Hello,

We fit out bagging lines in feed and seed mills, and we need a pneumatic bag handling manipulator: a hand-guided arm, bolted to the floor, with which one person lifts a sack and stacks it. We expect to take 200 a year. Whoever is on shift will use them, and they will be knocked against pallets and rarely looked after.

Sacks weigh 25 to 50 kg and are up to 450 mm wide lying flat. The arm must take one from the floor and set it on a stack 1.5 m high, anywhere between 1.5 and 2.8 m from the centre of its foot, all round. The pace is 100 sacks an hour. Ceilings are 3.6 m. The foot may cover 600 mm square, on a 150 mm concrete slab. The whole machine may weigh 200 kg, because our fitters bring it in with a pallet truck.

The mills have dry air at 6 bar. The air in the room is full of dust, so there can be no electrical parts. Mill fitters must be able to get new air parts from any air equipment dealer.

If the air fails, the sack must neither fall nor come loose. A wrong move at the controls must not drop a sack of 25 kg or more from the air. The arm should stay where it is let go. People will pull on the handle with up to 200 N. Where the gripping parts move near the hands, leave the 25 mm that ISO 13854 asks for fingers.

The maker will be a small steel fabrication shop. It has no boring mill that takes large welded parts, so please plan for bores that have to line up after welding.

Regards

The designer's answer:

**What the sack does to the machine**

The sack and an estimated 22 kg of gripper weigh 72 × 9.81 = 706 N. I set the arms at 1.30 m from column to elbow, 0.47 m from elbow to boom pivot and 1.82 m of boom, 3.59 m in line. With the arms' own weight the load cases are:

- Column, arms in line: 706 N × 3.59 m = 2.5 kN m, plus about 0.8 for the arms, so 3.3 kN m.
- Elbow: 706 N × 2.29 m = 1.6 kN m, plus 0.2, so 1.8 kN m. With the elbow bent, this twists the swing arm.
- Handle: a 200 N pull.

**1. Lift with air, not with a counterweight**

A weight 0.6 m behind the pivot that balances the gripper and half a sack is 47 kg × 1.82 / 0.6 = 143 kg. That breaks the 200 kg limit, and it suits only one load. One air cylinder under the boom carries any sack.

**2. An elbow, so that the operator can reach a whole ring of floor**

A single swinging boom serves only one radius at each height. A second upright axis lets the operator walk the sack to any point. Both axes are undriven.

**3. Keep the tilt out of the spindle**

A centre spindle alone would take 3.3 kN m at its undercut, 49 mm across with a 19 mm bore. That is about 285 MPa before the notch is counted, and it changes with every sack. So an upright hangs from the beam beside the column and carries two track rollers, which run on a ring 235 mm below the upper spindle bearing and take most of the tilt. A bent elbow can point the load at one roller. With nothing left to the spindle's lower bearing, that is 2.7 kN m / 0.235 m = 11.5 kN. Bent further, it leaves the spindle up to 706 N × 1.45 m = 1.0 kN m that no roller takes: 88 MPa, plus the arms' share. Fatigue at the notch is still to be worked out.

- The ring is 450 HB wear steel, shrunk on and welded. A diaphragm inside keeps the tube round there.
- Each roller sits on an eccentric pin with 1 mm of throw, which takes up welding error.
- The spindle is 42CrMo4 in two 30210 taper bearings, 286 mm over their backs.

**4. Column and foot**

The column is one length of 159 × 5 tube, so no weld across it carries the overturning moment: 3.3 kN m / 90 cm³ = 37 MPa. The hand hole is an upright slot only 50 mm wide, because the column bends across it. I estimate 100 MPa at its edge, still to be tested. The 530 mm base plate has four M20 bonded anchors, 100 mm deep, on a 460 mm square. One corner anchor alone would see 3.3 / 0.65 = 5 kN.

**5. A swing beam that resists twist**

The beam is 60 × 80 × 6 tube. The bent elbow gives 1.8 kN m / (2 × 54 × 74 × 6 mm³) = 38 MPa in shear. A 50 × 50 × 4 tube would see 106 MPa and twist nearly four times as far. A 40 mm brace holds the beam up from the foot of the upright.

**6. Elbow**

Two 32005 taper bearings stand 159 mm apart over their backs in a 60 mm housing: 1.8 / 0.159 = 11.3 kN each. The frame grips a 25 mm 42CrMo4 pin above and below. Its lower bush slides, so the nut sets the bearings without bending the frame. Polyurethane buffers stop the elbow at about 165° and 162°.

**7. Arms that stay where they are let go**

At the swing and at the elbow a phenolic pad is pressed by disc springs with up to 1250 N. At a friction of 0.3 that gives 1250 × 0.3 × 0.0855 = 32 N m at the swing and 16 N m at the elbow. I estimate that the twist of the loaded arm turns the elbow with 13 N m.

**8. Lift geometry and cylinder**

The boom pivot is 2.02 m up. From −40° to +33° the boom's tip travels from 0.85 to 3.0 m, which serves both floor and stack under the ceiling. The rod pushes 990 mm out from the pivot.

- Level, the cylinder needs about 3.6 kN. An 80 mm bore gives 3.0 kN at 6 bar and fails.
- A 100 mm bore gives 4.7 kN. The top of the stroke needs about 4.3 kN.
- The boom is 40 × 50 × 3 in S355: 706 N × 0.83 m at the rod lug gives 88 MPa.

**9. Hold the sack by shape**

Two jaws with turned-in lips close under the sack. Wide open, the lips stand 508 mm apart; shut, about 140. The 63 mm cylinder pulls a crosshead up with 1.68 kN, and its links stand 19° off dead centre when the jaws are shut. Each jaw gets 0.84 kN / sin 19° × 74 mm = 190 N m, while half a sack's weight on the lip's edge opens it with only 245 N × 41 mm = 10 N m. The gripper hangs on a ball eye and a thrust bearing, and turns 160° each way.

**10. Air that guards against letting go by accident**

Check valves sit directly on the lift cylinder's rear port and on both ports of the grip cylinder, so no hose is open to the air that carries or grips. A relief valve leaves 1.1 bar under the piston, so most of the gripper's weight stays carried after a sack is set down. A 25 kg sack needs about 2.3 bar at the lowest point and more above it. A threshold valve supplies "open" only while the lift cylinder is under 1.7 bar, midway between the two. At 2.1 bar the margin would be only 0.2 bar, and a 15 kg sack could be released up to 0.4 m up. The price is that empty jaws open only up to about a level boom; higher up they must rest on the stack first.

A pull up on the handle also unloads the cylinder: 200 N take 0.9 bar off at the lowest point, which leaves a 25 kg sack at 1.4 bar. So "open" also passes a push-button valve. It sits on the hood's left end, about 225 mm from the grip lever, and is meant for the other hand. ISO 13851 asks for 260 mm, so that one hand can't span both: the button must move.

Supply air runs up inside the column, through a rotary union and the hollow spindle. Wire loops guide the hose along the arms. Its arch over the boom pivot holds the slack for a straight elbow and a lowered boom.

**Making 200 a year in a fabrication shop**

- Plates, ears, hood and jaws are laser-cut, and folded where needed. Arms are sawn tube. This needs no dedicated tooling beyond jigs.
- Bores that must line up are finished after welding, in drill jigs that hold the whole weldment. These suit the pin bores; the diaphragm's 100 mm bore and the elbow housing's 47 mm need a portable boring bar, whose guides aren't designed yet.
- Pins (except the elbow's), spacers and the elbow bush are turned from C45 and plated. Weldments are painted, with their seats masked.
- Bought: cylinders with ISO 15552 faces, valves, bearings, seals, rod ends, bushes, fittings and hose.

**Assembly and service**

1. Anchor the column and shim it plumb.
2. Build the spindle into its housing on the bench, set the play and screw the housing into the column.
3. Lower the swing arm on and tighten its nut. Fit the rollers, set them against the track, and fit the swing's drag brake.
4. Put the spacer on the upper elbow bearing and slide the elbow frame over its housing. Fit bush, pin, cross pin and nut, then the drag brake.
5. Pin the boom, then the lift cylinder.
6. Build the gripper on the bench and hang it on the tip pin.
7. Run the hoses; set throttles, threshold and brakes with a sack.

The hand hole reaches the rotary union. The elbow has a grease nipple; the swing bearings are packed for life.

**Check against the brief**

- 50 kg: to be tested, 4.3 kN needed of 4.7. That margin rests on estimated weights, and the damper, link guard and crossed pins will take some of it. Under about 5.5 bar a full sack won't reach the top of the stroke.
- 450 mm sacks: met, 508 mm between open lips.
- From the floor: missed. The shut lips pass about 40 mm over it. Still 411 mm apart, they are about 65 mm up and meet a flat sack on its side. The gripper must get them lower there; then their bite is to be tested.
- 1.5 m stack: met, the lips reach 2.2 m. The levers are then about 1.9 m up at a 1.5 m stack, and out of reach at full height.
- 1.5 to 2.8 m all round: met, 3.16 m with the boom right down, and about 1.1 m with the elbow folded.
- 100 sacks an hour: to be tested. I estimate 0.15 m/s with a full sack.
- Ceiling: met, the hose loop reaches about 3.2 m.
- Foot: met, 530 mm. The anchors' hold in the 150 mm slab must be worked out.
- 200 kg: met on estimate. The budget is 147 kg, and a sum of the pieces comes nearer 165. Weigh the first one.
- No electrical parts: met.
- Knocks and dust: not shown. The lift cylinder's silencer draws in dusty air as the boom sinks, so it needs a filter; blows against pallets are to be tested.
- Dealer parts: met for most valves, missed for both cylinders. They have standard faces, but the lift cylinder's 470 mm stroke lies between the stock 400 and 500, and the grip cylinder's long rod and stop tube are made to order. Stock ISO 15552 cylinders must replace them, and stocked valves the rest; the lift geometry, the gripper's length and the jaws' stop must then be worked out again.
- Air failure: met by the check valves; leakage to be tested.
- Wrong move at the controls: missed. The threshold lies 0.6 bar under what a 25 kg sack needs, and "open" takes both the lever and the button. A sack under about 11 kg could still be released close to the floor. So could one of 25 kg, if the hand at the lever also pulls the handle up while the button is pressed: about 130 N is enough at the lowest point, and more is needed higher up. A catch that the sack's weight on the jaws engages must block that.
- Stays put: to be tested, 16 N m against 13.
- 200 N on the handle: met for handle and boom: 63 MPa of 235 with the whole pull on one stay, and, of 355, about 60 at the boom's pivot, or 28 on top of the sack's 88 at the rod lug. Missed at the hanger: its eye leans only 11° sideways, and a pull beyond that bends the stud. 200 N on a gripper of 216 N goes far beyond, so two crossed pins must replace the ball eye and be tested.
- Finger room: met round the jaws, 25 mm or more to hood, end plates and handle. Missed inside the hood, where the links pass closer. They need a guard against fingers from below, which must leave the sack its room.

Two weak spots remain. Nothing locks the boom if a sack bursts: I estimate that the gripper rises 0.5 to 0.95 m, so operators must keep their heads from over the handle. An oil damper beside the lift cylinder must slow that rise but run free on the way down, or it would carry part of a sinking sack and let the jaws open. Its force, its effect on the pace and its room past the brace with the elbow folded must be worked out. The elbow buffers suit a push, and a loaded arm thrown against them is to be tested.

The model that follows doesn't have these changes yet. I won't release it without the damper, the link guard, the crossed pins, the jaw catch, the moved button, the lower lips, the silencer's filter and the stocked air parts.

design.py (build123d, millimetres) builds the pieces and their assembly, and ends with product, the parts list, where each made piece names the folder of its shop programs. Its other words: bodies: what moves as one, the first standing still; joins: how the copies of a body hold; joints: a tree, each at 0 in the pose drawn; stops: copies that meet at the end of a range; loops: pins that close a linkage; springs: their two ends; cables: drawn only; order: each copy with the way it comes from, and how far; show: about six seconds of the product at work; stands: false if it is held, hung or bolted down; mounted: what a wall, door or bench holds; carries: the load of its use; yearly: how many are made in a year; spec: the ratings, loads, sizes and flows of such a product; drives: what moves each axis; tools: tool points with their payload; tolerances: datums, sizes and fits that matter, by piece. Part 1 of 4:

FILE: design.py
"""Pneumatic bag handling manipulator: column, swing arm, elbow frame, air-lifted boom and clamshell gripper for 50 kg sacks."""
import math

from build123d import *


UP = (Align.CENTER, Align.CENTER, Align.MIN)
DOWN = (Align.CENTER, Align.CENTER, Align.MAX)


def sin(degrees):
    return math.sin(math.radians(degrees))


def cos(degrees):
    return math.cos(math.radians(degrees))


def tan(degrees):
    return math.tan(math.radians(degrees))


# ---------------------------------------------------------------- sizes
SWING, ELBOW, LIFT, SWAY, YAW = -37, 56, 32, 1.5, -64
GRIP_OUT = 69

# Common
WELD_GAP = 0.2  # round a part that is welded into a hole
RUN_FIT = 0.04  # off a pin in a reamed hole: e8
BEARING_FIT, CUP_FIT, PRESS_FIT = 0.02, 0.03, 0.04  # over a bearing's bore: k6; under a cup: N7; over a reamed hole: s6
EDGE = 0.5  # lead-in chamfer
VENT_D = 5  # in every closed tube
PLATE_T = 8
TUBE, TUBE_WALL, TUBE_R = 50, 4, 6  # square tube of upright and elbow frame
CAP_SIDE, CAP_T = 46, 3

# Column
BASE_SIDE, BASE_T, BASE_R, BASE_DRAIN_D = 530, 15, 10, 120
ANCHOR_PITCH, ANCHOR_HOLE_D, ANCHOR_D, ANCHOR_H = 460, 22, 20, 45
GUSSET_L, GUSSET_H, GUSSET_NOSE, GUSSET_CLIP = 150, 250, 6, 12
COLUMN_D, COLUMN_WALL = 159, 5
HEAD_Z, HEAD_T = 1688, 15  # top face of the head plate
HEAD_SCREWS, HEAD_PCD, HEAD_SCREW_D, HEAD_HOLE_D = 10, 118, 8, 9
TRACK_Z, TRACK_D, TRACK_W = 1450, 171, 32  # a hard sleeve over the column, which the rollers run on
DIAPHRAGM_T, DIAPHRAGM_BORE = 15, 100  # inside the column, behind the track
DIAPHRAGM_D = COLUMN_D - 2 * COLUMN_WALL - WELD_GAP
HEAD_D = TRACK_D  # both leave a land of 5.5 for fillets with a leg of 4
COLUMN_L = HEAD_Z - HEAD_T - BASE_T
BACK = 90  # the side of the column that carries the air supply
HAND_HOLE_Z, HAND_HOLE_W, HAND_HOLE_H = 1335, 50, 120  # a flat hand reaches the rotary union; narrow, since the column is bent across it
COVER_T, COVER_H, COVER_ARC, COVER_SCREW_PITCH = 2, HAND_HOLE_H + 40, 76, HAND_HOLE_H + 20
SMALL_SCREW_D, SMALL_HOLE_D = 5, 5.5
AIR_Z, AIR_PLATE_W, AIR_PLATE_H, AIR_SCREW_PITCH, AIR_SCREW_D, AIR_HOLE_D = 900, 76, 40, 56, 6, 6.6
INLET_Z, INLET_D, INLET_PITCH = 1060, 20, 1.5

# Taper roller bearings: bore, outside, width, cone width, cup width, corner, roller, rollers, cup angle, roller angle, apex, apex to roller
BEARING_30210 = (50, 90, 21.75, 20, 17, 1.5, 9.4, 20, 16, 14.12, -128, 143.47)
BEARING_32005 = (25, 47, 15, 15, 11.5, 0.6, 5.2, 19, 16, 14, -65.2, 74.43)

# Swing bearing; z from the head plate
SPINDLE_D, SWING_CUP_D, SWING_BEARING_T = BEARING_30210[:3]
SWING_SEAT_D = SWING_CUP_D - CUP_FIT
SWING_SPAN = 286  # over the backs of the two cones
CARTRIDGE_FLANGE_D, CARTRIDGE_FLANGE_T, CARTRIDGE_BORE = 135, 12, 80
CARTRIDGE_D, HEAD_BORE = DIAPHRAGM_BORE - 0.2, DIAPHRAGM_BORE + 2  # only the diaphragm centres it, so that weld shrinkage can't jam it
COLLAR_D, COLLAR_H, SWING_SEAL_W = 60, 16, 8
SPINDLE_PITCH, SPINDLE_TAIL, SPINDLE_NUT_H = 1.5, 17, 14
SPINDLE_WAIST, SPINDLE_SEAT_L = 49, 24
UNDERCUT_R, UNDERCUT_DEPTH, UNDERCUT_W = 1.5, 0.3, 4  # on both sides of the collar, after DIN 509 E
SPINDLE_TOP_THREAD, SPINDLE_TOP_L, SPINDLE_BORE = 30, 26, 19.2
KEY_W, KEY_H, KEY_L, KEY_IN_SHAFT, KEY_IN_HUB = 14, 9, 56, 5.5, 3.8  # DIN 6885
G12, G38, G14, G18 = (20.96, 1.814, 9), (16.66, 1.337, 8), (13.16, 1.337, 7), (9.73, 0.907, 6)  # pipe threads: diameter, pitch, length of a fitting's stud
PORT_DEPTH = 12
COARSE = {5: 0.8, 6: 1, 8: 1.25, 10: 1.5}  # ISO 261

# Swing arm
ARM_REACH, BEAM_Z, BEAM_H = 1300, 1760, 80
BEAM_W, BEAM_WALL, BEAM_R = 60, 6, 9  # stiff against the twist of a bent elbow
BEAM_UNDER = BEAM_Z - BEAM_H / 2
HUB_D, HUB_H = 70, 99
HUB_SEAT_D, HUB_SEAT_L = SPINDLE_D - 0.06, HUB_H - 2
SPINDLE_SHOULDER = COLLAR_H + HUB_SEAT_L
SPINDLE_TOP, SPINDLE_BOTTOM = SPINDLE_SHOULDER + SPINDLE_TOP_L, -SWING_SPAN - SPINDLE_TAIL
KEY_Z = COLLAR_H + HUB_SEAT_L / 2
BEAM_FROM, BEAM_TO = 22, ARM_REACH - 15  # the points of the coped ends
UPRIGHT_X, UPRIGHT_L = 116, 296
ROLLER_D, ROLLER_W, ROLLER_ANGLE = 47, 25, 40
ROLLER_PLAY, ROLLER_THROW = 0.05, 1  # each roller is set against the track by turning its eccentric pin
UPPER_JOURNAL_D, LOWER_JOURNAL_D, JOURNAL_EDGE = 23, 17, 0.3  # of that pin, in the ears
ROLLER_R = (TRACK_D + ROLLER_D) / 2 + ROLLER_PLAY
ROLLER_X, ROLLER_Y = ROLLER_R * cos(ROLLER_ANGLE), ROLLER_R * sin(ROLLER_ANGLE)
SHIM_D, SHIM_T, ROLLER_EAR_R = 28, 0.2, 20  # shims are chosen to fill the welded fork
FORK_GAP = ROLLER_W + 2 * SHIM_T
BRACE, BRACE_WALL, BRACE_R, BRACE_ANGLE = 40, 3, 4.5, 14.5
BRACE_RISE = BEAM_UNDER - BRACE / 2 - TRACK_Z
BRACE_L = BRACE_RISE / sin(BRACE_ANGLE)
KNEE_X = UPRIGHT_X + TUBE / 2 + BRACE_RISE / tan(BRACE_ANGLE)
BRACE_END_REACH = ARM_REACH - KNEE_X
BRACE_END_L = BRACE_END_REACH - 24

# Elbow frame; x from the elbow's axis
LOW_RAIL_Z, MID_RAIL_Z, PIVOT_Z = 1610, 1845, 2020
RAIL_TAIL, POST_X, NOSE_X, RAM_PIN_X = 28, 365, 470, 450
RAIL_END = RAM_PIN_X - 35  # clear of the lift cylinder's eye
POST_Z, POST_L = LOW_RAIL_Z + TUBE / 2, PIVOT_Z - LOW_RAIL_Z - CAP_T
STRUT_ANGLE, STRUT_BLUNT = 25, 3
STRUT_RUN = POST_X  # its top face runs from TUBE / 2 behind the axis to the post's back
STRUT_L = STRUT_RUN / cos(STRUT_ANGLE)
EAR_T, EAR_H, EAR_CORNER, EAR_BACK_X = 10, 50, 8, POST_X - TUBE / 2 + 4
RAM_EAR_R = 22  # inside the 25 that ISO 15552 MP6 keeps free round its pin
EAR_SCREW_D, EAR_HOLE_D = 8, 9  # under the post; holds a cylinder ear for welding, and stays
BUFFER_D, BUFFER_H, BUFFER_R, BUFFER_THREAD, BUFFER_STUD_L = 30, 30, 3, 8, 20  # the elbow's stops, on the post
BUFFER_BOSS_D, BUFFER_BOSS_L, BUFFER_BOSS_HOLE_D, BUFFER_TAP_D, BUFFER_TAP_L = 25.4, 90, 25.5, 6.8, 23  # inch bar
BUFFER_BOSS_Y = 10  # longer on the side of the lift cylinder's valves, to keep them off the brace

# Elbow bearing
ELBOW_PIN_D, ELBOW_CUP_D, ELBOW_BEARING_T = BEARING_32005[:3]
ELBOW_GAP, ELBOW_D, ELBOW_BORE, ELBOW_SEAL_W = 5, 60, ELBOW_CUP_D - CUP_FIT, 7
ELBOW_Z = LOW_RAIL_Z + TUBE / 2 + ELBOW_GAP
ELBOW_L = MID_RAIL_Z - TUBE / 2 - ELBOW_GAP - ELBOW_Z
CONE_IN = ELBOW_SEAL_W + 1  # from the housing's end to a cone's back
ELBOW_SEAT = CONE_IN + ELBOW_BEARING_T
CUP_CLIP_D, CUP_CLIP_T, CUP_GROOVE_W = 49.5, 1.75, 1.85  # DIN 472, 47
CUP_GROOVE_IN = ELBOW_SEAT + CUP_CLIP_T  # its far flank
SLEEVE_D, SPACER_D = 38, 30
SLEEVE_RUN_OUT = 3  # the upper sleeve's top chamfer: drill and reamer end in it, under the strut
SPACER_L = CONE_IN + ELBOW_GAP
ELBOW_BUSH_L = SPACER_L + TUBE + 2
ELBOW_PIN_Z = LOW_RAIL_Z - TUBE / 2 + 2  # its shoulder
ELBOW_PIN_L, ELBOW_STUD_L, CROSS_PIN_D = MID_RAIL_Z + TUBE / 2 - 4 - ELBOW_PIN_Z, 34, 8
NIPPLE_THREAD = 6

# Drag brakes of swing and elbow; z from the face that the pad rubs on
DRAG_BOSS_D, DRAG_BOSS_L, DRAG_BORE, DRAG_GAP = 30, 56, 18.5, 2.5
DRAG_THREAD, DRAG_PITCH, DRAG_THREAD_L, DRAG_SCREW_L = 20, 1.5, 24, 16
DRAG_PAD_D, DRAG_PAD_L = DRAG_BORE - 0.2, 28
DISC_D, DISC_BORE, DISC_T, DISC_CONE, DISC_PRESSED, DISCS = 18, 9.2, 1, 0.4, 0.3, 10  # disc springs DIN 2093 A, in series
DRAG_SPRING_FREE = DISCS * (DISC_T + DISC_CONE)
DRAG_SPRING_L = DRAG_SPRING_FREE - DISCS * DISC_PRESSED
DRAG_DISC_D, DRAG_DISC_T, ELBOW_DRAG_X = 104, 6, 42
SWING_DRAG_Z = HEAD_Z - HEAD_T / 2

# Pins of the rollers and the lift
PIN_D, PIN_AF, PIN_HEAD_H, PIN_THREAD, PIN_PITCH, PIN_STUD_L = 20, 27, 7, 16, 2, 29
PIN_HEAD_CHAMFER = [(PIN_AF - 1, PIN_HEAD_H), (PIN_AF + 6, PIN_HEAD_H - 2)]
PIN_WASHER_D, PIN_WASHER_T = 40, 6
FORK_W = FORK_GAP + 2 * PLATE_T
LONG_PIN_L = TUBE + 2 * EAR_T + 0.5  # its nut tightens on the shoulder and leaves the fork free
SHORT_PIN_L = FORK_W - 1  # its nut clamps the fork on a bearing's inner ring
ECCENTRIC_TOP, ECCENTRIC_END = EDGE - PLATE_T, EDGE - PLATE_T - FORK_GAP  # on a roller's pin, from its head

# Boom; x from its pivot
BOOM_REACH, BOOM_W, BOOM_H, BOOM_TAIL, BOOM_NOSE = 1820, 40, 50, 26, 28
BOOM_WALL, BOOM_R = 3, 4.5
BOSS_D, BOSS_L = 36, 43.2
BOOM_BUSH, JAW_BUSH = (20, 26, 20, 32, 3), (16, 22, 16, 28, 3)  # bore, outside, length, flange, its thickness
ROD_LUG_X, ROD_LUG_DROP, ROD_LUG_W, ROD_LUG_R = 990, 55, 64, 24
TIP_SLOT_W, TIP_SLOT_BACK, TIP_SPACER_D, TIP_SPACER_L = 32, 50, 20, 6
LOOP_WIRE, LOOP_W, LOOP_H, LOOP_R = 4, 24, 16, 6  # hose loops, on the wire's centre line
LOOP_HOLE_D = LOOP_WIRE + WELD_GAP
BOOM_LOOPS = [300, 620, 1360, 1670]  # none near the rod lug, where the boom is bent most
BOOM_TIES, TIE_PEAK = [1060, 1630], (5, 35)  # cable ties round boom and hoses; the middle of the strap's bend over the hoses
BOOM_Y_X = 195  # the Y piece where the supply hose lands on the boom
BEAM_LOOPS, STRUT_LOOPS = [220 + 420 * k for k in range(3)], [130, 310]

# Air cylinders with ISO 15552 faces: bore, cap side, cap length, tie rod pitch, tie rod, rod, rod thread, its length, collar, its length, port
LIFT_CYLINDER = (100, 112, 36, 89, 10, 25, 20, 40, 55, 30, G12)
GRIP_CYLINDER = (63, 75, 30, 56.5, 8, 20, 16, 32, 45, 27, G38)
LIFT_STROKE, LIFT_L8, LIFT_ROD_OUT = 470, 138, 51  # ISO 15552, 100: the body's length without the stroke, and WH
LIFT_BODY_L, LIFT_PISTON_L = LIFT_L8 + LIFT_STROKE, LIFT_L8 - 2 * LIFT_CYLINDER[2]
LIFT_EYE_L, LIFT_EYE_R, LIFT_EYE_PLATE_T, EYE_SPACER_L = 41, 29, 12, 12  # spherical rear eye, ISO 15552 MP6: XD is 230 and the stroke
GRIP_STROKE, GRIP_BODY_L, GRIP_ROD_OUT = 90, 365, 55  # a stop tube sets the stroke; the long rod keeps the links 19 degrees off dead centre
SPIGOT_H = 4  # ISO 15552 VA: on the rear face, as wide as the collar
BARREL_WALL, GRIP_PISTON_L, PORT_IN, ROD_PITCH, TIE_IN = 3, 30, 16, 1.5, 12
# Rod ends: bore, ball width, eye width, eye, ball, length, thread length, neck, across flats, hexagon
ROD_END_M20, ROD_END_M16 = (20, 25, 18, 46, 34.93, 77, 33, 27.5, 30, 10), (16, 21, 15, 38, 28.58, 64, 28, 22, 22, 8)
JAM_GAP, LIFT_NUT_H = 2, 10  # from a rod's shoulder to its jam nut
LIFT_SHOULDER = LIFT_BODY_L + LIFT_ROD_OUT
LIFT_SHUT = LIFT_EYE_L + LIFT_SHOULDER + JAM_GAP + LIFT_NUT_H + ROD_END_M20[5]  # between the pins; the shut jaws then stand 40 over the floor

# Hanger; z from the tip pin
SMALL_PIN_D, TIP_PIN_D, SMALL_HEAD_RIM, SMALL_HEAD_H = 12, ROD_END_M16[0], 3, 3
CIRCLIP_12, CIRCLIP_16 = (11.5, 1, 3.3, 1.8, 1.7, 3.4, 3.3), (15.2, 1, 3.7, 2.2, 1.7, 3.4, 3.3)  # DIN 471: groove, thickness, lug, back, hole, lug width, gap
GROOVE_W, GROOVE_LAND, CLIP_PLAY = 1.1, 2, 0.6
CAP_TOP_Z = -100
SWIVEL_T, SWIVEL_BOSS_D, SWIVEL_H, SWIVEL_POCKET, SWIVEL_HOLE_D = 8, 54, 34, 22, 9
SWIVEL_CONE = [(SWIVEL_BOSS_D, 12), (30, SWIVEL_H)]
THRUST_BORE, THRUST_D, THRUST_H, THRUST_WASHER_T, THRUST_BALL, THRUST_BALLS = 20, 35, 10, 3.3, 5.56, 13  # bearing 51104
THRUST_FIT, SEAT_BAND = 0.015, 0.013  # k6: over the bearing's bore, and how far a turned press seat may fall short
THRUST_SEAT_D, RECESS_D, RECESS_DEPTH = THRUST_D + 0.1, GRIP_CYLINDER[8] + 0.1, SPIGOT_H + 0.5  # the recess takes the spigot of ISO 15552, 63: H11
STUD_Z = CAP_TOP_Z + SWIVEL_POCKET - THRUST_H  # the face of its head under the bearing
STUD_HEAD_D, STUD_HEAD_H, STUD_THREAD, STUD_THREAD_L, STUD_RELIEF_R = 29, 7, ROD_END_M16[0], 26, 1
STUD_SHANK_L = -STUD_Z - ROD_END_M16[5]  # the rod end is tight on its shoulder, which takes the bending off the thread
STOP_ANGLE, STOP_D, STOP_POCKET_D, STOP_DEPTH = 20, 40, 44.6, SWIVEL_POCKET - THRUST_H + 1  # a tooth on the stud's head meets one in the flange
STUD_ROOT_R, FLANGE_ROOT_R = 3.2, 2.1  # at the feet of these teeth
LOCK_PIN_D, LOCK_PIN_L, LOCK_PIN_Z = 4, 20, -46  # through rod end and stud

# Gripper; z from the tip pin, y along the jaws, the handle toward +x
HOOD_Z = CAP_TOP_Z - GRIP_BODY_L
HOOD_T, HOOD_R, HOOD_L, HOOD_TOP, HOOD_HALF, HOOD_ANGLE, HOOD_H = 3, 3, 312, 108, 155, 55, 90
HOOD_SHOULDER = (HOOD_HALF - HOOD_TOP) * tan(HOOD_ANGLE)
END_T, END_H, END_R = 3, 150, 6  # the jaws pass its corners with room for a finger
DOUBLER_L, DOUBLER_W, DOUBLER_T, MOUNT_HOLE_D, MOUNT_BORE = 200, 100, 6, 9, 45.5
HINGE_X, HINGE_Z, JAW_SHAFT_D = 110, -592, 16
JAW_HUB_D, JAW_HUB_BORE, JAW_HUB_L = 32, 21, HOOD_L - 2 * JAW_BUSH[4] - 1
JAW_L, JAW_T, JAW_R, JAW_ANGLE, JAW_LOW, JAW_HIGH, JAW_CORNER, JAW_TIP_R = 450, 4, 6, 30, 86, 84, 65, 5
JAW_LIP, JAW_LIP_ANGLE = 20, 60  # turned in, to go under the sack
JAW_HOLE_D, JAW_HOLE_PITCH, JAW_LOW_ROW, JAW_HIGH_ROW, JAW_LOW_HOLES = 54, 82, JAW_LOW / 2, 44, 5
JAW_OUT, JAW_DROP = 120, 170  # where the lip's bend begins on the outer face, from the hinge
JAW_EYE_R, JAW_ARM_T, JAW_ARM_TOE, JAW_ARM_BELLY = 23, 6, 10, (66, 32)
FINGER_ROOM_R = 28  # about the hood's lower edge, with the jaws wide open: over the 25 of ISO 13854
LEVER_R, LEVER_T, LINK_L, LINK_T, LINK_W, LINK_PLAY = 80, 10, 92, 6, 26, 0.25
CROSSHEAD_PIN_X, CROSSHEAD_SIDE, CROSSHEAD_MID = 28, 24, 27
JAM_NUT_H = 8
CROSSHEAD_Z = HOOD_Z - GRIP_ROD_OUT - JAM_GAP - JAM_NUT_H - CROSSHEAD_SIDE / 2  # jaws shut
TIP_PIN_L, LINK_PIN_L = BOOM_W + CLIP_PLAY, LEVER_T + 2 * (LINK_T + LINK_PLAY) + CLIP_PLAY
JAW_SHAFT_L = HOOD_L + 2 * END_T + 2 * CLIP_PLAY  # between its grooves
HANDLE_D, HANDLE_WALL, HANDLE_R, HANDLE_X = 22, 2, 55, 200
HANDLE_Y = HOOD_L / 2 + END_T + HANDLE_D / 2
HANDLE_TOP_Z, BAR_Z, STAY_Z, HANDLE_FOOT_Z = -354, -476, -535, -550
COPE_SHORT, STAY_L = 5, 160  # a coped end's points stop short of the other tube's axis
PANEL_W, PANEL_Y, PANEL_T = 150, -25, 3
PANEL_H, PANEL_Z = HANDLE_TOP_Z - BAR_Z - HANDLE_D, (HANDLE_TOP_Z + BAR_Z) / 2
VALVE_SEATS = [(18, 25), (-12, -25)]  # on the panel, from its middle: lift valve; grip valve, whose lever the panel covers up to its ball
VALVE_SCREWS, VALVE_TAP_L = [(30, 0), (-30, 10), (-30, -10)], 15
VALVE_L, VALVE_W, VALVE_H, VALVE_HEAD_L, VALVE_THROW = 90, 35, 28, 28, 15
VALVE_SPACER_D, VALVE_SPACER_L = 10, 30  # the levers lie behind the handle, which guards them, and 30 clear of its tubes
SOCKET_H, EXHAUST_X, EXHAUST_Y = 10, 28, -8  # push-in ports of the valves, and their two exhausts
BUTTON_X, BUTTON_Y, BUTTON_W, BUTTON_L, BUTTON_H = 71, -126, 36, 30, 30  # the button valve on the hood, which the other hand presses to open the jaws
BUTTON_PORT_X, BUTTON_PORT_Z, BUTTON_SCREW_X, BUTTON_TAP_L = 9, 17, 11, 10
SUPPLY_TUBE, WORK_TUBE, RELEASE_TUBE, PILOT_TUBE = 10, 8, 6, 4
RELEASE_BAR, NO_LOAD_BAR = 1.7, 1.1  # the settings of the threshold valve and the no-load valve
# Push-in fittings: tube, across flats, hexagon height, body, height of the tube's axis, reach
FITTING_G12, FITTING_G14 = (10, 24, 7, 18, 18, 27), (10, 16, 5.5, 18, 16.5, 27)
Y_PIECE_L, Y_PIECE_PITCH, Y_PIECE_T, Y_BODY_L = 44, 15, 18, 12
Y_PIECE_OFF = (GRIP_CYLINDER[4] + Y_PIECE_T) / 2  # from the tie rod that it is tied to
STRAP_W, STRAP_T, STRAP_HEAD = 3.6, 1.2, (6.4, 4.6, 6.2)  # cable tie
BUNDLE_D, BUNDLE_MIDDLE = 21, 6  # the four hoses together; from the face that they lie on
UNION_BODY_H, UNION_SPIGOT_D, UNION_REACH = 19, 12, 39
HOLD_BODY_H, HOLD_AXIS, HOLD_PILOT, HOLD_REACH, GRIP_HOLD_AF = 36, 15, 30, 30, 20  # load holding valves
HOLD_BOSS, THROTTLE_L, THRESHOLD_L, THRESHOLD_PORTS, THRESHOLD_REACH = 24, 40, 36, (14, 28), 24  # what is screwed into the lift's
REGULATOR_SIDE, REGULATOR_OUT, REGULATOR_BRACKET_T, BOWL_THREAD, GAUGE_THREAD, NECK_L = 42, 36, 3, 36, 10, 7
TUBE_IN = 12  # how far a hose goes into a Y piece
SUPPLY_ARCH = 180  # the supply hose's height over the boom's pivot: its slack for a straight elbow and a lowered boom


# ---------------------------------------------------------------- linkages
PIVOT_AHEAD, PIVOT_RISE = NOSE_X - RAM_PIN_X, PIVOT_Z - LOW_RAIL_Z  # of the lift cylinder's rear pin


def rod_pin(lift):
    """The rod's pin, seen from the lift cylinder's rear pin, with the boom at that angle."""
    return PIVOT_AHEAD + ROD_LUG_X * cos(lift) + ROD_LUG_DROP * sin(lift), PIVOT_RISE + ROD_LUG_X * sin(lift) - ROD_LUG_DROP * cos(lift)


def lift_out(lift):
    return math.hypot(*rod_pin(lift)) - LIFT_SHUT


def boom_angle(out):
    """The boom's angle with the lift cylinder's rod that far out."""
    base, arm = math.hypot(PIVOT_AHEAD, PIVOT_RISE), math.hypot(ROD_LUG_X, ROD_LUG_DROP)
    lean = math.atan2(ROD_LUG_DROP, ROD_LUG_X) - math.atan2(PIVOT_AHEAD, PIVOT_RISE)
    return math.degrees(math.asin(((LIFT_SHUT + out) ** 2 - base**2 - arm**2) / (2 * base * arm)) + lean)


def lever_angle(out):
    """A jaw lever's lean outward from upright, with the grip cylinder's rod that far out."""
    x, z = CROSSHEAD_PIN_X - HINGE_X, CROSSHEAD_Z - out - HINGE_Z
    span = math.hypot(x, z)
    return math.degrees(math.atan2(x, z) + math.acos((LEVER_R**2 + span**2 - LINK_L**2) / (2 * LEVER_R * span)))


CYLINDER_ANGLE = math.degrees(math.atan2(*rod_pin(LIFT)[::-1]))
LEVER_ANGLE = lever_angle(GRIP_OUT)
KNUCKLE_X, KNUCKLE_Z = HINGE_X + LEVER_R * sin(LEVER_ANGLE), HINGE_Z + LEVER_R * cos(LEVER_ANGLE)
LINK_ANGLE = math.degrees(math.atan2(KNUCKLE_Z - CROSSHEAD_Z + GRIP_OUT, KNUCKLE_X - CROSSHEAD_PIN_X))


# ---------------------------------------------------------------- shared features
def box_section(w, h, wall, r):
    with BuildSketch() as section:
        RectangleRounded(w, h, r)
        RectangleRounded(w - 2 * wall, h - 2 * wall, r - wall, mode=Mode.SUBTRACT)
    return section.sketch


def box_tube(w, h, wall, r, start, end):
    """A length of rectangular tube along x."""
    with BuildPart() as tube:
        with BuildSketch(Plane.YZ.offset(start)):
            add(box_section(w, h, wall, r))
        extrude(amount=end - start)
    return tube.part


def mitre(x, angle, z=0):
    """The plane of a saw cut through (x, 0, z), whose top leans toward +x by angle."""
    return Plane(origin=(x, 0, z), z_dir=(cos(angle), 0, -sin(angle)))


def hull(first, second):
    """The outline round two circles, each (x, y, r)."""
    (x0, y0, r0), (x1, y1, r1) = first, second
    along = math.degrees(math.atan2(y1 - y0, x1 - x0))
    spread = math.degrees(math.acos((r0 - r1) / math.hypot(x1 - x0, y1 - y0)))
    rim = lambda circle, turn: (circle[0] + circle[2] * cos(along + turn), circle[1] + circle[2] * sin(along + turn))
    with BuildSketch() as outline:
        with BuildLine():
            ThreePointArc(rim(first, spread), rim(first, 180), rim(first, -spread))
            Line(rim(first, -spread), rim(second, -spread))
            ThreePointArc(rim(second, -spread), rim(second, 0), rim(second, spread))
            Line(rim(second, spread), rim(first, spread))
        make_face()
    return outline.sketch


def turned(profile, rounded=(), radius=0):
    """A body of revolution about z, from (diameter, z) corners, some of which may be rounded."""
    with BuildPart() as body:
        with BuildSketch(Plane.XZ) as section:
            Polygon(*[(d / 2, z) for d, z in profile], align=None)
            if rounded:
                fillet([section.vertices().sort_by_distance((d / 2, z, 0))[0] for d, z in rounded], radius)
        revolve(axis=Axis.Z)
    return body.part


def solid(profile, *rounding):
    """The same, filled to the axis."""
    return turned([(0, profile[0][1]), *profile, (0, profile[-1][1])], *rounding)


def ring(outside, bore, length, lead=EDGE):
    """A plain ring on z = 0, with all four edges broken; lead is the chamfer of its bore."""
    with BuildPart() as body:
        Cylinder(outside / 2, length, align=UP)
        Cylinder(bore / 2, length, align=UP, mode=Mode.SUBTRACT)
        chamfer(body.edges().filter_by(GeomType.CIRCLE).group_by(SortBy.RADIUS)[0], lead)
        chamfer(body.edges().filter_by(GeomType.CIRCLE).group_by(SortBy.RADIUS)[-1], EDGE)
    return body.part


def relief(thread, pitch):
    """Diameter and width of the groove that a thread runs out in."""
    return round(thread - 1.5 * pitch, 1), math.ceil(2 * pitch)


def stud_profile(thread, pitch, shoulder, length):
    """A threaded end, from its shoulder at that z to its tip; a negative length points down."""
    (root, width), way = relief(thread, pitch), math.copysign(1, length)
    tip, lead = shoulder + length, 0.75 * pitch
    return [(root, shoulder), (root, shoulder + way * width), (thread, shoulder + way * width), (thread, tip - way * lead), (thread - 2 * lead, tip)]


def undercut(seat, shoulder, way):
    """From a ground seat, which lies that way from its shoulder, into the corner between the two."""
    root = seat - 2 * UNDERCUT_DEPTH
    return [(seat, shoulder + way * UNDERCUT_W), (root, shoulder + way * (UNDERCUT_W - UNDERCUT_R)), (root, shoulder)]


# ---------------------------------------------------------------- column
def make_base_plate():
    with BuildPart() as plate:
        with BuildSketch():
            RectangleRounded(BASE_SIDE, BASE_SIDE, BASE_R)
            Circle(BASE_DRAIN_D / 2, mode=Mode.SUBTRACT)  # drains the column
            with GridLocations(ANCHOR_PITCH, ANCHOR_PITCH, 2, 2):
                Circle(ANCHOR_HOLE_D / 2, mode=Mode.SUBTRACT)
        extrude(amount=BASE_T)
    return plate.part


def make_gusset():
    with BuildPart() as gusset:
        with BuildSketch():  # the clipped corner clears the column's weld
            Polygon((GUSSET_CLIP, 0), (GUSSET_L, 0), (GUSSET_L, GUSSET_NOSE), (GUSSET_NOSE, GUSSET_H), (0, GUSSET_H), (0, GUSSET_CLIP), align=None)
        extrude(amount=PLATE_T)
    return gusset.part


def make_column_tube():
    """One length from base to head, so that no weld carries the overturning moment across it."""
    with BuildPart() as tube:
        Cylinder(COLUMN_D / 2, COLUMN_L, align=UP)
        Hole(COLUMN_D / 2 - COLUMN_WALL)
        with BuildSketch(Plane.YZ):
            with Locations((0, INLET_Z - BASE_T)):
                Circle(INLET_D / 2)  # the supply tube goes in here
            with Locations((0, HAND_HOLE_Z - BASE_T)):
                SlotOverall(HAND_HOLE_H, HAND_HOLE_W, rotation=90)
                with GridLocations(0, COVER_SCREW_PITCH, 1, 2):
                    Circle(SMALL_SCREW_D / 2)
        extrude(amount=COLUMN_D, mode=Mode.SUBTRACT)
    return tube.part


def make_track_ring():
    """Bored to its tube, shrunk on and welded at both ends; its track stays bare."""
    return ring(TRACK_D, COLUMN_D, TRACK_W)


def make_diaphragm():
    """Keeps the column round under the rollers, and centres the swing bearing's housing; bored after welding, true to the track."""
    with BuildPart() as plate:
        Cylinder(DIAPHRAGM_D / 2, DIAPHRAGM_T, align=UP)
        Hole(DIAPHRAGM_BORE / 2)
        chamfer(plate.edges().group_by(Axis.Z)[-1].sort_by(SortBy.RADIUS)[0], EDGE)
    return plate.part


def make_head_plate():
    """Its rim stays bare, for the swing's drag pad."""
    with BuildPart() as plate:
        add(ring(HEAD_D, HEAD_BORE, HEAD_T))
        with PolarLocations(HEAD_PCD / 2, HEAD_SCREWS):
            Hole(HEAD_SCREW_D / 2)
    return plate.part


def make_hand_hole_cover():
    """About the column's axis, its middle toward +x."""
    with BuildPart() as cover:
        with BuildSketch(Plane.XZ.rotated((0, 0, -COVER_ARC / 2))):
            with Locations(((COLUMN_D + COVER_T) / 2, 0)):
                Rectangle(COVER_T, COVER_H)
        revolve(axis=Axis.Z, revolution_arc=COVER_ARC)
        with BuildSketch(Plane.YZ):
            with GridLocations(0, COVER_SCREW_PITCH, 1, 2):
                Circle(SMALL_HOLE_D / 2)
        extrude(amount=COLUMN_D, mode=Mode.SUBTRACT)
    return cover.part


def make_regulator_plate():
    with BuildPart() as plate:
        with BuildSketch():
            RectangleRounded(AIR_PLATE_W, AIR_PLATE_H, 4)
            with GridLocations(AIR_SCREW_PITCH, 0, 2, 1):
                Circle(AIR_SCREW_D / 2, mode=Mode.SUBTRACT)
        extrude(amount=PLATE_T)
    return plate.part


def make_swing_housing():
    """Carries both swing bearings, packed with grease for life; is screwed onto the head plate and centred by the diaphragm."""
    with BuildPart() as housing:
        Cylinder(CARTRIDGE_FLANGE_D / 2, CARTRIDGE_FLANGE_T, align=UP)
        Cylinder(CARTRIDGE_D / 2, SWING_SPAN, align=DOWN)
        with Locations((0, 0, CARTRIDGE_FLANGE_T)):
            CounterBoreHole(CARTRIDGE_BORE / 2, SWING_SEAT_D / 2, CARTRIDGE_FLANGE_T + SWING_BEARING_T)
        with Locations((0, 0, -SWING_SPAN)):
            Cylinder(SWING_SEAT_D / 2, SWING_BEARING_T, align=UP, mode=Mode.SUBTRACT)
        rims = housing.edges().filter_by(GeomType.CIRCLE)
        chamfer(rims.group_by(Axis.Z)[0] + rims.group_by(Axis.Z)[-1], EDGE)
        with PolarLocations(HEAD_PCD / 2, HEAD_SCREWS):
            Cylinder(HEAD_HOLE_D / 2, CARTRIDGE_FLANGE_T, align=UP, mode=Mode.SUBTRACT)
    return housing.part


CONE_UNDERCUT, HUB_UNDERCUT = undercut(SPINDLE_D + BEARING_FIT, 0, -1), undercut(HUB_SEAT_D, COLLAR_H, 1)


def spindle_lower_profile():
    seat, shoulder = SPINDLE_D + BEARING_FIT, relief(SPINDLE_D, SPINDLE_PITCH)[1] - SWING_SPAN
    return [*stud_profile(SPINDLE_D, SPINDLE_PITCH, shoulder, SPINDLE_BOTTOM - shoulder)[::-1], (SPINDLE_WAIST, shoulder), (seat, shoulder + 1),
            (seat, SPINDLE_SEAT_L - SWING_SPAN), (SPINDLE_WAIST, SPINDLE_SEAT_L - SWING_SPAN + 2), (SPINDLE_WAIST, -SPINDLE_SEAT_L - 2), (seat, -SPINDLE_SEAT_L), *CONE_UNDERCUT, (COLLAR_D, 0)]


def spindle_upper_profile():
    return [(COLLAR_D, COLLAR_H - 2), (COLLAR_D - 1.5, COLLAR_H), *HUB_UNDERCUT[::-1], (HUB_SEAT_D, SPINDLE_SHOULDER - 1), (HUB_SEAT_D - 2, SPINDLE_SHOULDER),
            *stud_profile(SPINDLE_TOP_THREAD, SPINDLE_PITCH, SPINDLE_SHOULDER, SPINDLE_TOP_L)]


def make_spindle():
    """Turns with the swing arm; its bore takes the air up through the joint."""
    with BuildPart() as spindle:
        add(turned([(SPINDLE_BORE, SPINDLE_BOTTOM), *spindle_lower_profile(), *spindle_upper_profile(), (SPINDLE_BORE, SPINDLE_TOP)], (CONE_UNDERCUT[-1], HUB_UNDERCUT[-1]), UNDERCUT_R))
        with Locations((0, 0, SPINDLE_TOP), (0, 0, SPINDLE_BOTTOM)):
            Cylinder(G12[0] / 2, 2 * PORT_DEPTH, mode=Mode.SUBTRACT)  # G1/2
        with BuildSketch(Plane.YZ.offset(SPINDLE_D / 2 - KEY_IN_SHAFT)):
            with Locations((0, KEY_Z)):
                SlotOverall(KEY_L, KEY_W, rotation=90)
        extrude(amount=KEY_H, mode=Mode.SUBTRACT)
    return spindle.part


# ---------------------------------------------------------------- swing arm
def make_hub():
    with BuildPart() as hub:
        add(ring(HUB_D, SPINDLE_D, HUB_H, UNDERCUT_R))
        Box(SPINDLE_D / 2 + KEY_IN_HUB, KEY_W, HUB_H, align=(Align.MIN, Align.CENTER, Align.MIN), mode=Mode.SUBTRACT)
    return hub.part


def vent(x, h):
    """What a vent hole takes out of the underside of a tube h high."""
    return Pos(x, 0, 0) * Cylinder(VENT_D / 2, h, align=DOWN, mode=Mode.PRIVATE)


def loop_seats(stations):
    """Where the legs of the hose loops stand in a tube's top wall."""
    return [(x, k * LOOP_W / 2) for x in stations for k in (-1, 1)]


def loop_holes(stations):
    with BuildSketch() as holes:
        with Locations(*loop_seats(stations)):
            Circle(LOOP_HOLE_D / 2)
    return holes.sketch


def make_beam():
    with BuildPart() as beam:
        add(box_tube(BEAM_W, BEAM_H, BEAM_WALL, BEAM_R, BEAM_FROM, BEAM_TO))
        Cylinder(HUB_D / 2, BEAM_H, mode=Mode.SUBTRACT)
        with Locations((ARM_REACH, 0, 0)):
            Cylinder(ELBOW_D / 2, BEAM_H, mode=Mode.SUBTRACT)
        add(vent(UPRIGHT_X, BEAM_H), mode=Mode.SUBTRACT)
        extrude(loop_holes(BEAM_LOOPS), amount=BEAM_H, mode=Mode.SUBTRACT)
    return beam.part


def drag_seat(x):
    """What a drag boss takes out of a square tube."""
    return Pos(x, 0, 0) * Cylinder((DRAG_BOSS_D + WELD_GAP) / 2, TUBE, mode=Mode.PRIVATE)


def make_upright():
    with BuildPart() as upright:
        add(box_tube(TUBE, TUBE, TUBE_WALL, TUBE_R, 0, UPRIGHT_L))
        add(drag_seat(BEAM_UNDER - SWING_DRAG_Z), mode=Mode.SUBTRACT)
    return upright.part


def make_brace():
    with BuildPart() as brace:
        add(box_tube(BRACE, BRACE, BRACE_WALL, BRACE_R, -BRACE, BRACE_L + BRACE))
        split(bisect_by=mitre(0, BRACE_ANGLE), keep=Keep.TOP)
        split(bisect_by=mitre(BRACE_L, BRACE_ANGLE / 2), keep=Keep.BOTTOM)
        add(vent(BRACE, BRACE), mode=Mode.SUBTRACT)
    return brace.part


def make_brace_end():
    with BuildPart() as end:
        add(box_tube(BRACE, BRACE, BRACE_WALL, BRACE_R, -BRACE, BRACE_END_L))
        split(bisect_by=mitre(0, -BRACE_ANGLE / 2), keep=Keep.TOP)
        with Locations((BRACE_END_REACH, 0, 0)):
            Cylinder(ELBOW_D / 2, BRACE, mode=Mode.SUBTRACT)
    return end.part


def roller_ear(hole):
    """About the roller's pin; its straight edge lies on the upright's side."""
    root, back, front = TUBE / 2 - ROLLER_Y, UPRIGHT_X - TUBE / 2 + 2 - ROLLER_X, UPRIGHT_X + TUBE / 2 - 2 - ROLLER_X
    rim = lambda angle: (ROLLER_EAR_R * cos(angle), ROLLER_EAR_R * sin(angle))
    with BuildPart() as ear:
        with BuildSketch():
            with BuildLine():
                Polyline(rim(210), (back, root), (front, root), (front, root + 10), rim(45))
                ThreePointArc(rim(45), rim(130), rim(210))
            make_face()
            Circle(hole / 2, mode=Mode.SUBTRACT)
        extrude(amount=PLATE_T)
    return ear.part


def make_upper_roller_ear():
    return roller_ear(UPPER_JOURNAL_D)


def make_lower_roller_ear():
    return roller_ear(LOWER_JOURNAL_D)


def make_elbow_housing():
    """One bore right through keeps both cups in line; each stands on a circlip."""
    with BuildPart() as housing:
        add(ring(ELBOW_D, ELBOW_BORE, ELBOW_L))
        with Locations((0, 0, CUP_GROOVE_IN - CUP_GROOVE_W), (0, 0, ELBOW_L - CUP_GROOVE_IN)):
            Cylinder(CUP_CLIP_D / 2, CUP_GROOVE_W, align=UP, mode=Mode.SUBTRACT)
        with BuildSketch(Plane.XZ):
            with Locations((0, ELBOW_L / 2)):
                Circle(NIPPLE_THREAD / 2)
        extrude(amount=ELBOW_D, mode=Mode.SUBTRACT)
    return housing.part


def make_drag_disc():
    """Welded on from above, flush with the elbow housing's foot; its underside stays bare."""
    with BuildPart() as disc:
        Cylinder(DRAG_DISC_D / 2, DRAG_DISC_T, align=UP)
        Hole((ELBOW_D + WELD_GAP) / 2)
    return disc.part


def make_drag_boss():
    """The pad stands out at z = 0; its springs and their set screw go in from the other end."""
    with BuildPart() as boss:
        add(ring(DRAG_BOSS_D, DRAG_BORE, DRAG_BOSS_L))
        with Locations((0, 0, DRAG_BOSS_L)):
            Cylinder(DRAG_THREAD / 2, DRAG_THREAD_L, align=DOWN, mode=Mode.SUBTRACT)
    return boss.part


def drag_pad_profile():
    return [(DRAG_PAD_D - 2 * EDGE, 0), (DRAG_PAD_D, EDGE), (DRAG_PAD_D, DRAG_PAD_L)]


def make_drag_pad():
    return solid(drag_pad_profile())


def pin_profile(length, d=PIN_D):
    shank = d - RUN_FIT
    return [(shank, 0), (shank, EDGE - length), (shank - 2 * EDGE, -length), *stud_profile(PIN_THREAD, PIN_PITCH, -length, -PIN_STUD_L)]


def shoulder_pin(length, d=PIN_D):
    with BuildPart() as pin:
        with BuildSketch():
            RegularPolygon(PIN_AF / 2, 6, major_radius=False)
        extrude(amount=PIN_HEAD_H)
        add(solid([*PIN_HEAD_CHAMFER, (PIN_HEAD_CHAMFER[-1][0], 0)]), mode=Mode.INTERSECT)
        add(solid(pin_profile(length, d)))
    return pin.part


def pin_step(d, start, end):
    """A running length of a roller's pin, led in at its end."""
    return [(d - RUN_FIT, start), (d - RUN_FIT, end + JOURNAL_EDGE), (d - RUN_FIT - 2 * JOURNAL_EDGE, end)]


def make_roller_pin():
    """Its eccentric lies toward +x; one spanner sets the roller and holds the pin while the nut is tightened."""
    with BuildPart() as pin:
        add(shoulder_pin(SHORT_PIN_L, LOWER_JOURNAL_D))
        add(solid(pin_step(UPPER_JOURNAL_D, 0, ECCENTRIC_TOP)))
        with Locations((ROLLER_THROW, 0, 0)):
            add(solid(pin_step(PIN_D, ECCENTRIC_TOP, ECCENTRIC_END)))
    return pin.part


def make_short_pin():
    return shoulder_pin(SHORT_PIN_L)


def make_long_pin():
    return shoulder_pin(LONG_PIN_L)


# ---------------------------------------------------------------- elbow frame
def rail(end):
    with BuildPart() as tube:
        add(box_tube(TUBE, TUBE, TUBE_WALL, TUBE_R, -RAIL_TAIL, end))
        Cylinder((SLEEVE_D + WELD_GAP) / 2, TUBE, mode=Mode.SUBTRACT)
        add(vent(POST_X / 2, TUBE), mode=Mode.SUBTRACT)
    return tube.part


def make_bottom_rail():
    with BuildPart() as tube:
        add(rail(RAIL_END))
        add(drag_seat(ELBOW_DRAG_X), mode=Mode.SUBTRACT)
        with Locations((POST_X, 0, 0)):
            Cylinder(EAR_SCREW_D / 2, TUBE, rotation=(90, 0, 0), mode=Mode.SUBTRACT)
    return tube.part


def make_middle_rail():
    with BuildPart() as tube:
        add(rail(POST_X - TUBE / 2))
        Cylinder(CROSS_PIN_D / 2, TUBE, rotation=(90, 0, 0), mode=Mode.SUBTRACT)
    return tube.part


def make_buffer_boss():
    """Goes through the post, and takes a buffer in each end."""
    with BuildPart() as boss:
        Cylinder(BUFFER_BOSS_D / 2, BUFFER_BOSS_L)
        Hole(BUFFER_TAP_D / 2)
        with Locations(*[(0, 0, k * BUFFER_BOSS_L / 2) for k in (-1, 1)]):
            Cylinder(BUFFER_THREAD / 2, 2 * BUFFER_TAP_L, mode=Mode.SUBTRACT)
    return boss.part


def make_post():
    with BuildPart() as post:
        add(box_tube(TUBE, TUBE, TUBE_WALL, TUBE_R, 0, POST_L))
        add(vent(TUBE / 2, TUBE), mode=Mode.SUBTRACT)
        with Locations((BEAM_Z - POST_Z, 0, 0)):
            Cylinder(BUFFER_BOSS_HOLE_D / 2, TUBE, rotation=(90, 0, 0), mode=Mode.SUBTRACT)
    return post.part


def make_strut():
    """x runs up its top face's slope from where that would meet the middle rail."""
    with BuildPart() as strut:
        add(box_tube(TUBE, TUBE, TUBE_WALL, TUBE_R, STRUT_BLUNT, STRUT_L + TUBE))
        split(bisect_by=mitre(0, STRUT_ANGLE - 90, TUBE / 2), keep=Keep.TOP)
        split(bisect_by=mitre(STRUT_L, STRUT_ANGLE, TUBE / 2), keep=Keep.BOTTOM)
        add(vent(STRUT_L / 2, TUBE), mode=Mode.SUBTRACT)
        extrude(loop_holes(STRUT_LOOPS), amount=TUBE, mode=Mode.SUBTRACT)
    return strut.part


def make_tube_cap():
    with BuildPart() as cap:
        with BuildSketch():
            RectangleRounded(CAP_SIDE, CAP_SIDE, TUBE_R - 2)
        extrude(amount=CAP_T)
    return cap.part


def make_frame_ear():
    """About the boom's pin."""
    with BuildPart() as ear:
        with BuildSketch() as outline:
            with Locations((EAR_H / 2, 0)):
                Rectangle(NOSE_X + EAR_H / 2 - EAR_BACK_X, EAR_H, align=(Align.MAX, Align.CENTER))
            fillet(outline.vertices().group_by(Axis.X)[-1], EAR_CORNER)
            Circle(PIN_D / 2, mode=Mode.SUBTRACT)
        extrude(amount=EAR_T)
    return ear.part


def make_cylinder_ear():
    """About the lift cylinder's rear pin."""
    with BuildPart() as ear:
        with BuildSketch():
            with BuildLine():
                nose = CenterArc((0, 0), RAM_EAR_R, -85, 170)
                corners = [(x - RAM_PIN_X, k * EAR_H / 2) for x, k in ((RAIL_END, 1), (EAR_BACK_X, 1), (EAR_BACK_X, -1), (RAIL_END, -1))]
                Polyline(nose @ 1, *corners, nose @ 0)
            make_face()
            Circle(PIN_D / 2, mode=Mode.SUBTRACT)
            with Locations((POST_X - RAM_PIN_X, 0)):
                Circle(EAR_HOLE_D / 2, mode=Mode.SUBTRACT)
        extrude(amount=EAR_T)
    return ear.part


def make_upper_sleeve():
    with BuildPart() as sleeve:
        add(ring(SLEEVE_D, ELBOW_PIN_D, TUBE))
        with Locations((0, 0, TUBE)):
            Cone(ELBOW_PIN_D / 2, ELBOW_PIN_D / 2 + SLEEVE_RUN_OUT, SLEEVE_RUN_OUT, align=DOWN, mode=Mode.SUBTRACT)
        with Locations((0, 0, TUBE / 2)):
            Cylinder(CROSS_PIN_D / 2, SLEEVE_D, rotation=(90, 0, 0), mode=Mode.SUBTRACT)
    return sleeve.part


def make_lower_sleeve():
    return ring(SLEEVE_D, SPACER_D, TUBE)


def make_elbow_spacer():
    """Sets the frame's weight on the upper cone; the seal runs on it."""
    return ring(SPACER_D - RUN_FIT, ELBOW_PIN_D, SPACER_L)


def make_elbow_bush():
    """Slides in the lower sleeve, so that the nut sets the bearings without bending the frame."""
    return ring(SPACER_D - RUN_FIT, ELBOW_PIN_D, ELBOW_BUSH_L)


def elbow_pin_profile():
    shank = ELBOW_PIN_D - RUN_FIT / 2
    return [(shank - 2, ELBOW_PIN_L), (shank, ELBOW_PIN_L - 1), (shank, EDGE), (shank - 2 * EDGE, 0), *stud_profile(PIN_THREAD, PIN_PITCH, 0, -ELBOW_STUD_L)]


def make_elbow_pin():
    with BuildPart() as pin:
        add(solid(elbow_pin_profile()))
        with Locations((0, 0, MID_RAIL_Z - ELBOW_PIN_Z)):
            Cylinder(CROSS_PIN_D / 2, ELBOW_PIN_D, rotation=(90, 0, 0), mode=Mode.SUBTRACT)
    return pin.part


# ---------------------------------------------------------------- boom
def make_boom_tube():
    with BuildPart() as boom:
        add(box_tube(BOOM_W, BOOM_H, BOOM_WALL, BOOM_R, -BOOM_TAIL, BOOM_REACH + BOOM_NOSE))
        with BuildSketch(Plane.XZ):
            Circle((BOSS_D + WELD_GAP) / 2)
            with Locations((BOOM_REACH, 0)):
                Circle(TIP_PIN_D / 2)
        extrude(amount=BOOM_W, both=True, mode=Mode.SUBTRACT)
        with BuildSketch():  # the hanger swings in this slot
            with Locations((BOOM_REACH, 0)):
                SlotCenterToCenter(2 * TIP_SLOT_BACK, TIP_SLOT_W)
        extrude(amount=-BOOM_H, mode=Mode.SUBTRACT)
        extrude(loop_holes(BOOM_LOOPS), amount=BOOM_H, mode=Mode.SUBTRACT)
    return boom.part


def make_boom_boss():
    return ring(BOSS_D, BOOM_BUSH[1], BOSS_L)


def make_eye_spacer():
    """Centres the lift cylinder's rear eye between the frame's ears."""
    return ring(SHIM_D, PIN_D + 0.5, EYE_SPACER_L)


def make_rod_lug():
    top = ROD_LUG_DROP - BOOM_H / 2
    with BuildPart() as lug:
        with BuildSketch():
            with BuildLine():
                nose = CenterArc((0, 0), ROD_LUG_R, 195, 150)
                Polyline(nose @ 1, (ROD_LUG_W / 2, top), (-ROD_LUG_W / 2, top), nose @ 0)
            make_face()
            Circle(PIN_D / 2, mode=Mode.SUBTRACT)
        extrude(amount=PLATE_T)
    return lug.part

def bent_u(w, h, r, d, wall=None):
    """Wire or tube bent to a U in the xy plane, standing on y = 0."""
    with BuildPart() as bent:
        with BuildLine() as path:
            FilletPolyline((-w / 2, 0), (-w / 2, h), (w / 2, h), (w / 2, 0), radius=r)
        with BuildSketch(Plane.XZ):
            with Locations((-w / 2, 0)):
                Circle(d / 2)
                if wall:
                    Circle(d / 2 - wall, mode=Mode.SUBTRACT)
        sweep(path=path.line)
    return bent.part


def make_hose_loop():
    return bent_u(LOOP_W, LOOP_H + TUBE_WALL, LOOP_R, LOOP_WIRE)


def grooved_end(d, clip, z):
    """The end of a pin beyond z, with its circlip groove."""
    shank, end = d - RUN_FIT, z + GROOVE_W + GROOVE_LAND
    return [(shank, z), (clip[0], z), (clip[0], z + GROOVE_W), (shank, z + GROOVE_W), (shank, end - EDGE), (shank - 2 * EDGE, end)]


def tight_seat(d, over, length):
    """A seat under a head that is pressed into its ring, and its lead from the running shank."""
    return [(d + over, 0), (d + over, length - EDGE), (d - RUN_FIT, length)]


def clip_pin_profile(d, clip, length, seat):
    """Held by its head and a circlip; the tight seat keeps it from turning."""
    head = d + 2 * SMALL_HEAD_RIM
    return [(head - 2 * EDGE, -SMALL_HEAD_H), (head, EDGE - SMALL_HEAD_H), (head, 0), *tight_seat(d, PRESS_FIT, seat), *grooved_end(d, clip, length)]


def tip_pin_profile():
    return clip_pin_profile(TIP_PIN_D, CIRCLIP_16, TIP_PIN_L, BOOM_WALL + EDGE)


def link_pin_profile():
    return clip_pin_profile(SMALL_PIN_D, CIRCLIP_12, LINK_PIN_L, LINK_T)


def make_tip_pin():
    return solid(tip_pin_profile())


def make_link_pin():
    return solid(link_pin_profile())


def make_tip_spacer():
    return ring(TIP_SPACER_D, TIP_PIN_D + 0.5, TIP_SPACER_L)


# ---------------------------------------------------------------- hanger
def stop_wedge(reach):
    """The flanks of a tooth of the yaw's stop, about the x axis."""
    with BuildSketch() as wedge:
        Polygon((0, 0), (reach, -reach * tan(STOP_ANGLE / 2)), (reach, reach * tan(STOP_ANGLE / 2)), align=None)
    return wedge.sketch


def stud_head_outline():
    """Its tooth runs out past the turned rim."""
    with BuildSketch() as outline:
        Circle(STUD_HEAD_D / 2)
        add(stop_wedge(STOP_D / 2 + 1))
        fillet(outline.vertices().filter_by_position(Axis.X, 0, STUD_HEAD_D / 2), STUD_ROOT_R)
    return outline.sketch


def stop_pocket_outline():
    """The flange's tooth, toward -x, stands in as far as the bearing's seat."""
    with BuildSketch() as outline:
        Circle(STOP_POCKET_D / 2)
        add(stop_wedge(-STOP_POCKET_D), mode=Mode.SUBTRACT)
        fillet(outline.vertices().group_by(Axis.X)[0], FLANGE_ROOT_R)
        Circle(THRUST_SEAT_D / 2)
    return outline.sketch


STUD_END = stud_profile(STUD_THREAD, ROD_PITCH, STUD_SHANK_L, STUD_THREAD_L)


def swivel_stud_profile():
    shank = THRUST_BORE - RUN_FIT
    return [(STOP_D - 2 * EDGE, -STUD_HEAD_H), (STOP_D, EDGE - STUD_HEAD_H), (STOP_D, 0), *tight_seat(THRUST_BORE, THRUST_FIT, THRUST_H / 2),
            (shank, STUD_SHANK_L - EDGE), (shank - 2 * EDGE, STUD_SHANK_L), *STUD_END]


def make_swivel_stud():
    with BuildPart() as stud:
        add(solid(swivel_stud_profile(), STUD_END[:2], STUD_RELIEF_R))
        with BuildSketch():
            Circle(STOP_D)
            add(stud_head_outline(), mode=Mode.SUBTRACT)
        extrude(amount=-STUD_HEAD_H, mode=Mode.SUBTRACT)
        with Locations((0, 0, LOCK_PIN_Z - STUD_Z)):
            Cylinder(LOCK_PIN_D / 2, STUD_THREAD, rotation=(0, 90, 0), mode=Mode.SUBTRACT)
    return stud.part


def make_swivel_flange():
    """Screws onto the grip cylinder's rear cap (ISO 15552, 63), centred on its spigot, and hangs on the thrust bearing."""
    side, pitch = GRIP_CYLINDER[1], GRIP_CYLINDER[3]
    with BuildPart() as flange:
        with BuildSketch():
            RectangleRounded(side, side, side / 10)
            with GridLocations(pitch, pitch, 2, 2):
                Circle(SWIVEL_HOLE_D / 2, mode=Mode.SUBTRACT)
        extrude(amount=SWIVEL_T)
        add(solid([(SWIVEL_BOSS_D, 0), *SWIVEL_CONE]))
        Cylinder(RECESS_D / 2, RECESS_DEPTH, align=UP, mode=Mode.SUBTRACT)
        extrude(stop_pocket_outline(), amount=STOP_DEPTH, dir=(0, 0, 1), mode=Mode.SUBTRACT)
        Cylinder(THRUST_SEAT_D / 2, SWIVEL_POCKET, align=UP, mode=Mode.SUBTRACT)
        Hole(THRUST_BORE / 2)
        rims = flange.edges().filter_by(GeomType.CIRCLE).group_by(Axis.Z)
        chamfer([rims[0].sort_by(SortBy.RADIUS)[-1], rims[-1].sort_by(SortBy.RADIUS)[0]], EDGE)
    return flange.part


# ---------------------------------------------------------------- gripper
def hood_outline(inset, depth):
    """The hood's section, top face on y = 0, reaching depth toward +y."""
    top, half = HOOD_TOP - inset * tan(HOOD_ANGLE / 2), HOOD_HALF - inset
    shoulder = HOOD_SHOULDER + inset * tan(45 - HOOD_ANGLE / 2)
    with BuildSketch() as outline:
        Polygon((top, inset), (half, shoulder), (half, depth), (-half, depth), (-half, shoulder), (-top, inset), align=None)
        fillet(outline.vertices().sort_by(Axis.Y)[:4], HOOD_R + HOOD_T - inset)
    return outline.sketch


def mount_holes():
    """For the grip cylinder's front face (ISO 15552, 63)."""
    with BuildSketch() as holes:
        Circle(MOUNT_BORE / 2)
        with GridLocations(GRIP_CYLINDER[3], GRIP_CYLINDER[3], 2, 2):
            Circle(MOUNT_HOLE_D / 2)
    return holes.sketch


def make_hood():
    """Lies on its back, as it is folded."""
    with BuildPart() as hood:
        with BuildSketch(Plane.XZ):
            add(hood_outline(0, HOOD_H))
            add(hood_outline(HOOD_T, HOOD_H), mode=Mode.SUBTRACT)
        extrude(amount=HOOD_L / 2, both=True)
        extrude(mount_holes(), amount=HOOD_T, mode=Mode.SUBTRACT)
        with Locations(*[(BUTTON_X + k * BUTTON_SCREW_X, -BUTTON_Y, 0) for k in (-1, 1)]):
            Cylinder(SMALL_HOLE_D / 2, HOOD_T, align=UP, mode=Mode.SUBTRACT)
    return hood.part


def make_end_plate():
    with BuildPart() as plate:
        with BuildSketch() as outline:
            add(hood_outline(0, END_H))
            fillet(outline.vertices().group_by(Axis.Y)[-1], END_R)
            with Locations((-HINGE_X, HOOD_Z - HINGE_Z), (HINGE_X, HOOD_Z - HINGE_Z)):
                Circle(JAW_SHAFT_D / 2, mode=Mode.SUBTRACT)
        extrude(amount=END_T)
    return plate.part


def make_doubler():
    with BuildPart() as plate:
        with BuildSketch():
            RectangleRounded(DOUBLER_L, DOUBLER_W, 6)
            add(mount_holes(), mode=Mode.SUBTRACT)
        extrude(amount=DOUBLER_T)
    return plate.part


def jaw_blade():
    """The flat between the two bends, which begins on y = 0."""
    with BuildSketch() as blade:
        Rectangle(JAW_L, JAW_LOW, align=(Align.CENTER, Align.MIN))
        with Locations((0, JAW_LOW_ROW)):
            with GridLocations(JAW_HOLE_PITCH, 0, JAW_LOW_HOLES, 1):
                Circle(JAW_HOLE_D / 2, mode=Mode.SUBTRACT)
    return blade.sketch


def jaw_lip():
    """The flat that goes under the sack, which ends on y = 0."""
    with BuildSketch() as lip:
        Rectangle(JAW_L, JAW_LIP, align=(Align.CENTER, Align.MAX))
        fillet(lip.vertices().group_by(Axis.Y)[0], JAW_TIP_R)
    return lip.sketch


def jaw_shoulder():
    """The flat above the bend, which begins on y = 0."""
    with BuildSketch() as shoulder:
        Polygon((-JAW_L / 2, 0), (JAW_L / 2, 0), (JAW_L / 2 - JAW_CORNER, JAW_HIGH), (JAW_CORNER - JAW_L / 2, JAW_HIGH), align=None)
        fillet(shoulder.vertices().group_by(Axis.Y)[-1], JAW_TIP_R)
        with Locations((0, JAW_HIGH_ROW)):
            with GridLocations(JAW_HOLE_PITCH, 0, JAW_LOW_HOLES - 1, 1):
                Circle(JAW_HOLE_D / 2, mode=Mode.SUBTRACT)
    return shoulder.sketch
